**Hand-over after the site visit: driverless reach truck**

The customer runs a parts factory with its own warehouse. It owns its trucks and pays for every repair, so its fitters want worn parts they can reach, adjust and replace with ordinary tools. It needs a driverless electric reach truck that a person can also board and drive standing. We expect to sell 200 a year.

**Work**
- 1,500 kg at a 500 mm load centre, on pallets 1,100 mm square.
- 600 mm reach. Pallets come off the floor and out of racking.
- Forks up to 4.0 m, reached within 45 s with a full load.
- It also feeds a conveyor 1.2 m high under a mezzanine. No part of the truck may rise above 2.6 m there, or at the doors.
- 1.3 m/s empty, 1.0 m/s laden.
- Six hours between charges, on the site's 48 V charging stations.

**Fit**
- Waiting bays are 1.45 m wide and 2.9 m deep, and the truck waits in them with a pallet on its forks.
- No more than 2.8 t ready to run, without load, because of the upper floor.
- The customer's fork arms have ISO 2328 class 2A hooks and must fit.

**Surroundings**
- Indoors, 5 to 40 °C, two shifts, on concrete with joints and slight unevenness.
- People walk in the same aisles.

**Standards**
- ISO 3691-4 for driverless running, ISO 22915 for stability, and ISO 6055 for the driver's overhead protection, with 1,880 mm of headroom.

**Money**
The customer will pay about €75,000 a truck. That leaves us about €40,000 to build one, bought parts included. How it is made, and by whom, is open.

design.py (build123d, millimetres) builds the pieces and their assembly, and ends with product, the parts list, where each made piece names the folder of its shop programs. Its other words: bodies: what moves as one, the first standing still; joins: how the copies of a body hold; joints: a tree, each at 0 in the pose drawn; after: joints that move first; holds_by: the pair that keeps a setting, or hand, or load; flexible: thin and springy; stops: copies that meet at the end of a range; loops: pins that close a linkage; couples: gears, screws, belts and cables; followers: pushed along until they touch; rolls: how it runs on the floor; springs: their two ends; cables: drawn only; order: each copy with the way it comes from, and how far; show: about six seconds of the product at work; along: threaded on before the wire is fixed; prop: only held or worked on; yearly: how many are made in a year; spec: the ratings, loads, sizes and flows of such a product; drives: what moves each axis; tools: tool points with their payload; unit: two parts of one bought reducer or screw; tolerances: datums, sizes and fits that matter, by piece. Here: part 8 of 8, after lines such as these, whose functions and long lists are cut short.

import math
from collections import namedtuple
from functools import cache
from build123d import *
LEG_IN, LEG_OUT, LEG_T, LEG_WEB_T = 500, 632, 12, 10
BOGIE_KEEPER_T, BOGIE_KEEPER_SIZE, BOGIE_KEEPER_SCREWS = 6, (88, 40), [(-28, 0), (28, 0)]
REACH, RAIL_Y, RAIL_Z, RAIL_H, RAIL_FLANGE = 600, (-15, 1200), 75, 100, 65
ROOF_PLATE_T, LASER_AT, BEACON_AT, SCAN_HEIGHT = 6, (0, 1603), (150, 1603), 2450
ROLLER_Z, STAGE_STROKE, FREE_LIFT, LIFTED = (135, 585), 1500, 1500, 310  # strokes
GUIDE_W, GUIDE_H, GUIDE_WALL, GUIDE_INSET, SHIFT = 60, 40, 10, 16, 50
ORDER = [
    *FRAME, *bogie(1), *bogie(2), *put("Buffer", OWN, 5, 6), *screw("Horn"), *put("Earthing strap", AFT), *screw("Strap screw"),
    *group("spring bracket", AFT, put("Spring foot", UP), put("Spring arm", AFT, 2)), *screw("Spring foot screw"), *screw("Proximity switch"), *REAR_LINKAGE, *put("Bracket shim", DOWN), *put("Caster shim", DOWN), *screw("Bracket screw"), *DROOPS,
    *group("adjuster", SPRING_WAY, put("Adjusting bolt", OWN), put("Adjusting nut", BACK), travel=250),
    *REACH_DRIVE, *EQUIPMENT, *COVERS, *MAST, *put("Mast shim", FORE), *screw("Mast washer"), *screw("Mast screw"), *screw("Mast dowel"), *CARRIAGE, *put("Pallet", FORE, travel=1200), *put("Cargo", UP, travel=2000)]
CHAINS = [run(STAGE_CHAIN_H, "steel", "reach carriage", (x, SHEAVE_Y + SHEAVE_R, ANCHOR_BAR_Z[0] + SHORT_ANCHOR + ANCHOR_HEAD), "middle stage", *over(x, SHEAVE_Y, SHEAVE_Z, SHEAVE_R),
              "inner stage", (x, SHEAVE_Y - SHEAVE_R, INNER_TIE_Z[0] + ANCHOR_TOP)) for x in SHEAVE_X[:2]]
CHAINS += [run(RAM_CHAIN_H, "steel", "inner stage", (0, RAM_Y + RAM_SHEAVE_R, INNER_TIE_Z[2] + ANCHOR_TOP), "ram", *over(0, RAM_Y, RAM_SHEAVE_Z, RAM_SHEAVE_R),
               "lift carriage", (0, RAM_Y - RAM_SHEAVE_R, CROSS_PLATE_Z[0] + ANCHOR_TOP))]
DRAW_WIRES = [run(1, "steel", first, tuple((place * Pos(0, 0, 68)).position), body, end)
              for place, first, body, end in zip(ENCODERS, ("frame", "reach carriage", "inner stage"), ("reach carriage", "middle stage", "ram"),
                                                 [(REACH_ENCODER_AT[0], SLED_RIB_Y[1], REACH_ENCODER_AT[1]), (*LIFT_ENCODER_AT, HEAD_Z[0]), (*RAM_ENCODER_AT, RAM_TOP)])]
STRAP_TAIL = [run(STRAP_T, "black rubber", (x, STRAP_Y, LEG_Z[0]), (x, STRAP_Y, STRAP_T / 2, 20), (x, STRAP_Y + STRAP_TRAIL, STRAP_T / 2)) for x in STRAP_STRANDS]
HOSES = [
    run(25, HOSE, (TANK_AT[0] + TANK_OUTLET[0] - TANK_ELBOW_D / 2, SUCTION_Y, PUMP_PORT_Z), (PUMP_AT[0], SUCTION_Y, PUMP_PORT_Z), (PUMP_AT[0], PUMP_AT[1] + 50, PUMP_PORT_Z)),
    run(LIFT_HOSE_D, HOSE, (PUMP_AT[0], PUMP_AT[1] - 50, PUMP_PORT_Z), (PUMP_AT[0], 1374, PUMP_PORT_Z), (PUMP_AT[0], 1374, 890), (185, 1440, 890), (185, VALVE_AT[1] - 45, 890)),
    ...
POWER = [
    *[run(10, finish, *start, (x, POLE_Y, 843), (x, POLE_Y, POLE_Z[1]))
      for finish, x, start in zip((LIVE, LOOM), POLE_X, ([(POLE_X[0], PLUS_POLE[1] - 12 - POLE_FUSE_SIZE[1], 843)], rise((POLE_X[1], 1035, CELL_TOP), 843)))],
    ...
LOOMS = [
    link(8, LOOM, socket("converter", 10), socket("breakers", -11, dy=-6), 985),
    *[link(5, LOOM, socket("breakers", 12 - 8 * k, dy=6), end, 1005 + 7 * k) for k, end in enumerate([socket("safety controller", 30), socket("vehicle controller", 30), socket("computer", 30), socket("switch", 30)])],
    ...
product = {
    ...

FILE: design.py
    # 48 V, 250 A: battery > 355 A fuse on its plus pole > battery plug > main fuse > line contactor > both inverters (35 mm2) and, through a 50 A fuse, the steering drive (16 mm2). The negatives meet at the inverters.
    # 48 V, 100 A: charging head > charge contactor > 125 A fuse > battery plug. 24 V, 20 A: converter, behind a 15 A fuse and turned on by the key switch > circuit breakers:
    # safety controller 6 A, vehicle controller 8 A, computer 4 A, network switch 4 A, bus terminal 4 A, fan 1 A, valve relay 10 A. The controllers and the switch limit each sensor's lead to 2.5 A or less.
    # 48 V key line (1.5 mm2): 15 A fuse > key switch > converter's key input > steering drive > both inverters. It feeds their logic and precharges their capacitors;
    # the line contactor closes only when they report less than 5 V across it.
    # Traction motor (230 A peak): inverter 1, three 35 mm2 phases; its encoder and temperature sensor: inverter 1. Pump motor (200 A peak) and its encoder: inverter 2.
    # Steering motor (25 A peak) and its absolute encoder: steering drive, one hybrid cable. Six valve coils (1.2 A each, current regulated): valve driver board, fed by the 16 A valve relay.
    # Horn (1.5 A), work lamps (1.5 A), red lamp, beacon and blue spot: an output each of the vehicle controller, so that they work through a stop.
    # Safety controller, in: four stop buttons (both sides, rear and dash), start button, key switch, pedal, battery switch, three safety scanners, both channels of the traction and steering encoders, the three draw-wire encoders
    # and the pressure sensor. It picks the scanners' fields by speed and steering angle, and holds the truck to creep speed with the forks raised or reached out.
    # Out, each on two channels and read back: safe torque off of both inverters and the steering drive, the brake (1.7 A), the valve relay and both contactors; also the fault lamp.
    # A stop takes the torque off, drops the line contactor, cuts the brake's current, so that it closes, and opens the valve relay, so that the valves shut.
    # CAN from the vehicle controller: safety controller, inverters, steering drive, board, levers with travel wheel, steering sensor, and through the bus terminal the mast cable.
    # Mast cable (24 V and CAN) from the bus terminal over both hose sheaves: free lift encoder (CANopen Safety) > junction box > carriage valve, tilt and shift sensors, pallet camera, and through the forks the tip sensors.
    # Ethernet with 24 V from the switch: computer, navigation laser, rear camera, radio. Terminal: computer.
    "cables": CHAINS + DRAW_WIRES + HOSES + POWER + LOOMS + STRAP_TAIL,
    "order": ORDER,
    "tolerances": {"together": [["Sled cheek", "Outer channel"]]},
    "show": [
        {"move": {"traction": 360, "steering": 0}, "seconds": 1}, {"move": {"free lift": FREE_LIFT - LIFTED, "tilt": 4}, "seconds": 1.2}, {"move": {"mast lift": 900}, "seconds": 1.2},
        {"move": {"reach": REACH, "tilt": 0, "side shift": SHIFT}, "seconds": 1}, {"move": {"reach": 0, "side shift": 0}, "seconds": 0.8}, {"move": {"mast lift": 0}, "seconds": 0.8},
        {"move": {"free lift": 0, "steering": 60}, "seconds": 0.8}, {"move": {"steering": 0}, "seconds": 0.4}, {"move": {"traction": 0}, "seconds": 0.8},
    ],
    "spec": {"grams": 2450000, "size": [2 * (LEG_OUT + BOGIE_KEEPER_T), None, SCAN_HEIGHT + 30], "volts": 48, "watts": 1800, "run_hours": 6, "use": "vehicle, indoor",
             "loads": [{"in": f"{barrel} barrel-1", "bar": bar} for barrel, bar in (("Reach", 180), ("Lift", 155), ("Ram", 155))]},
}
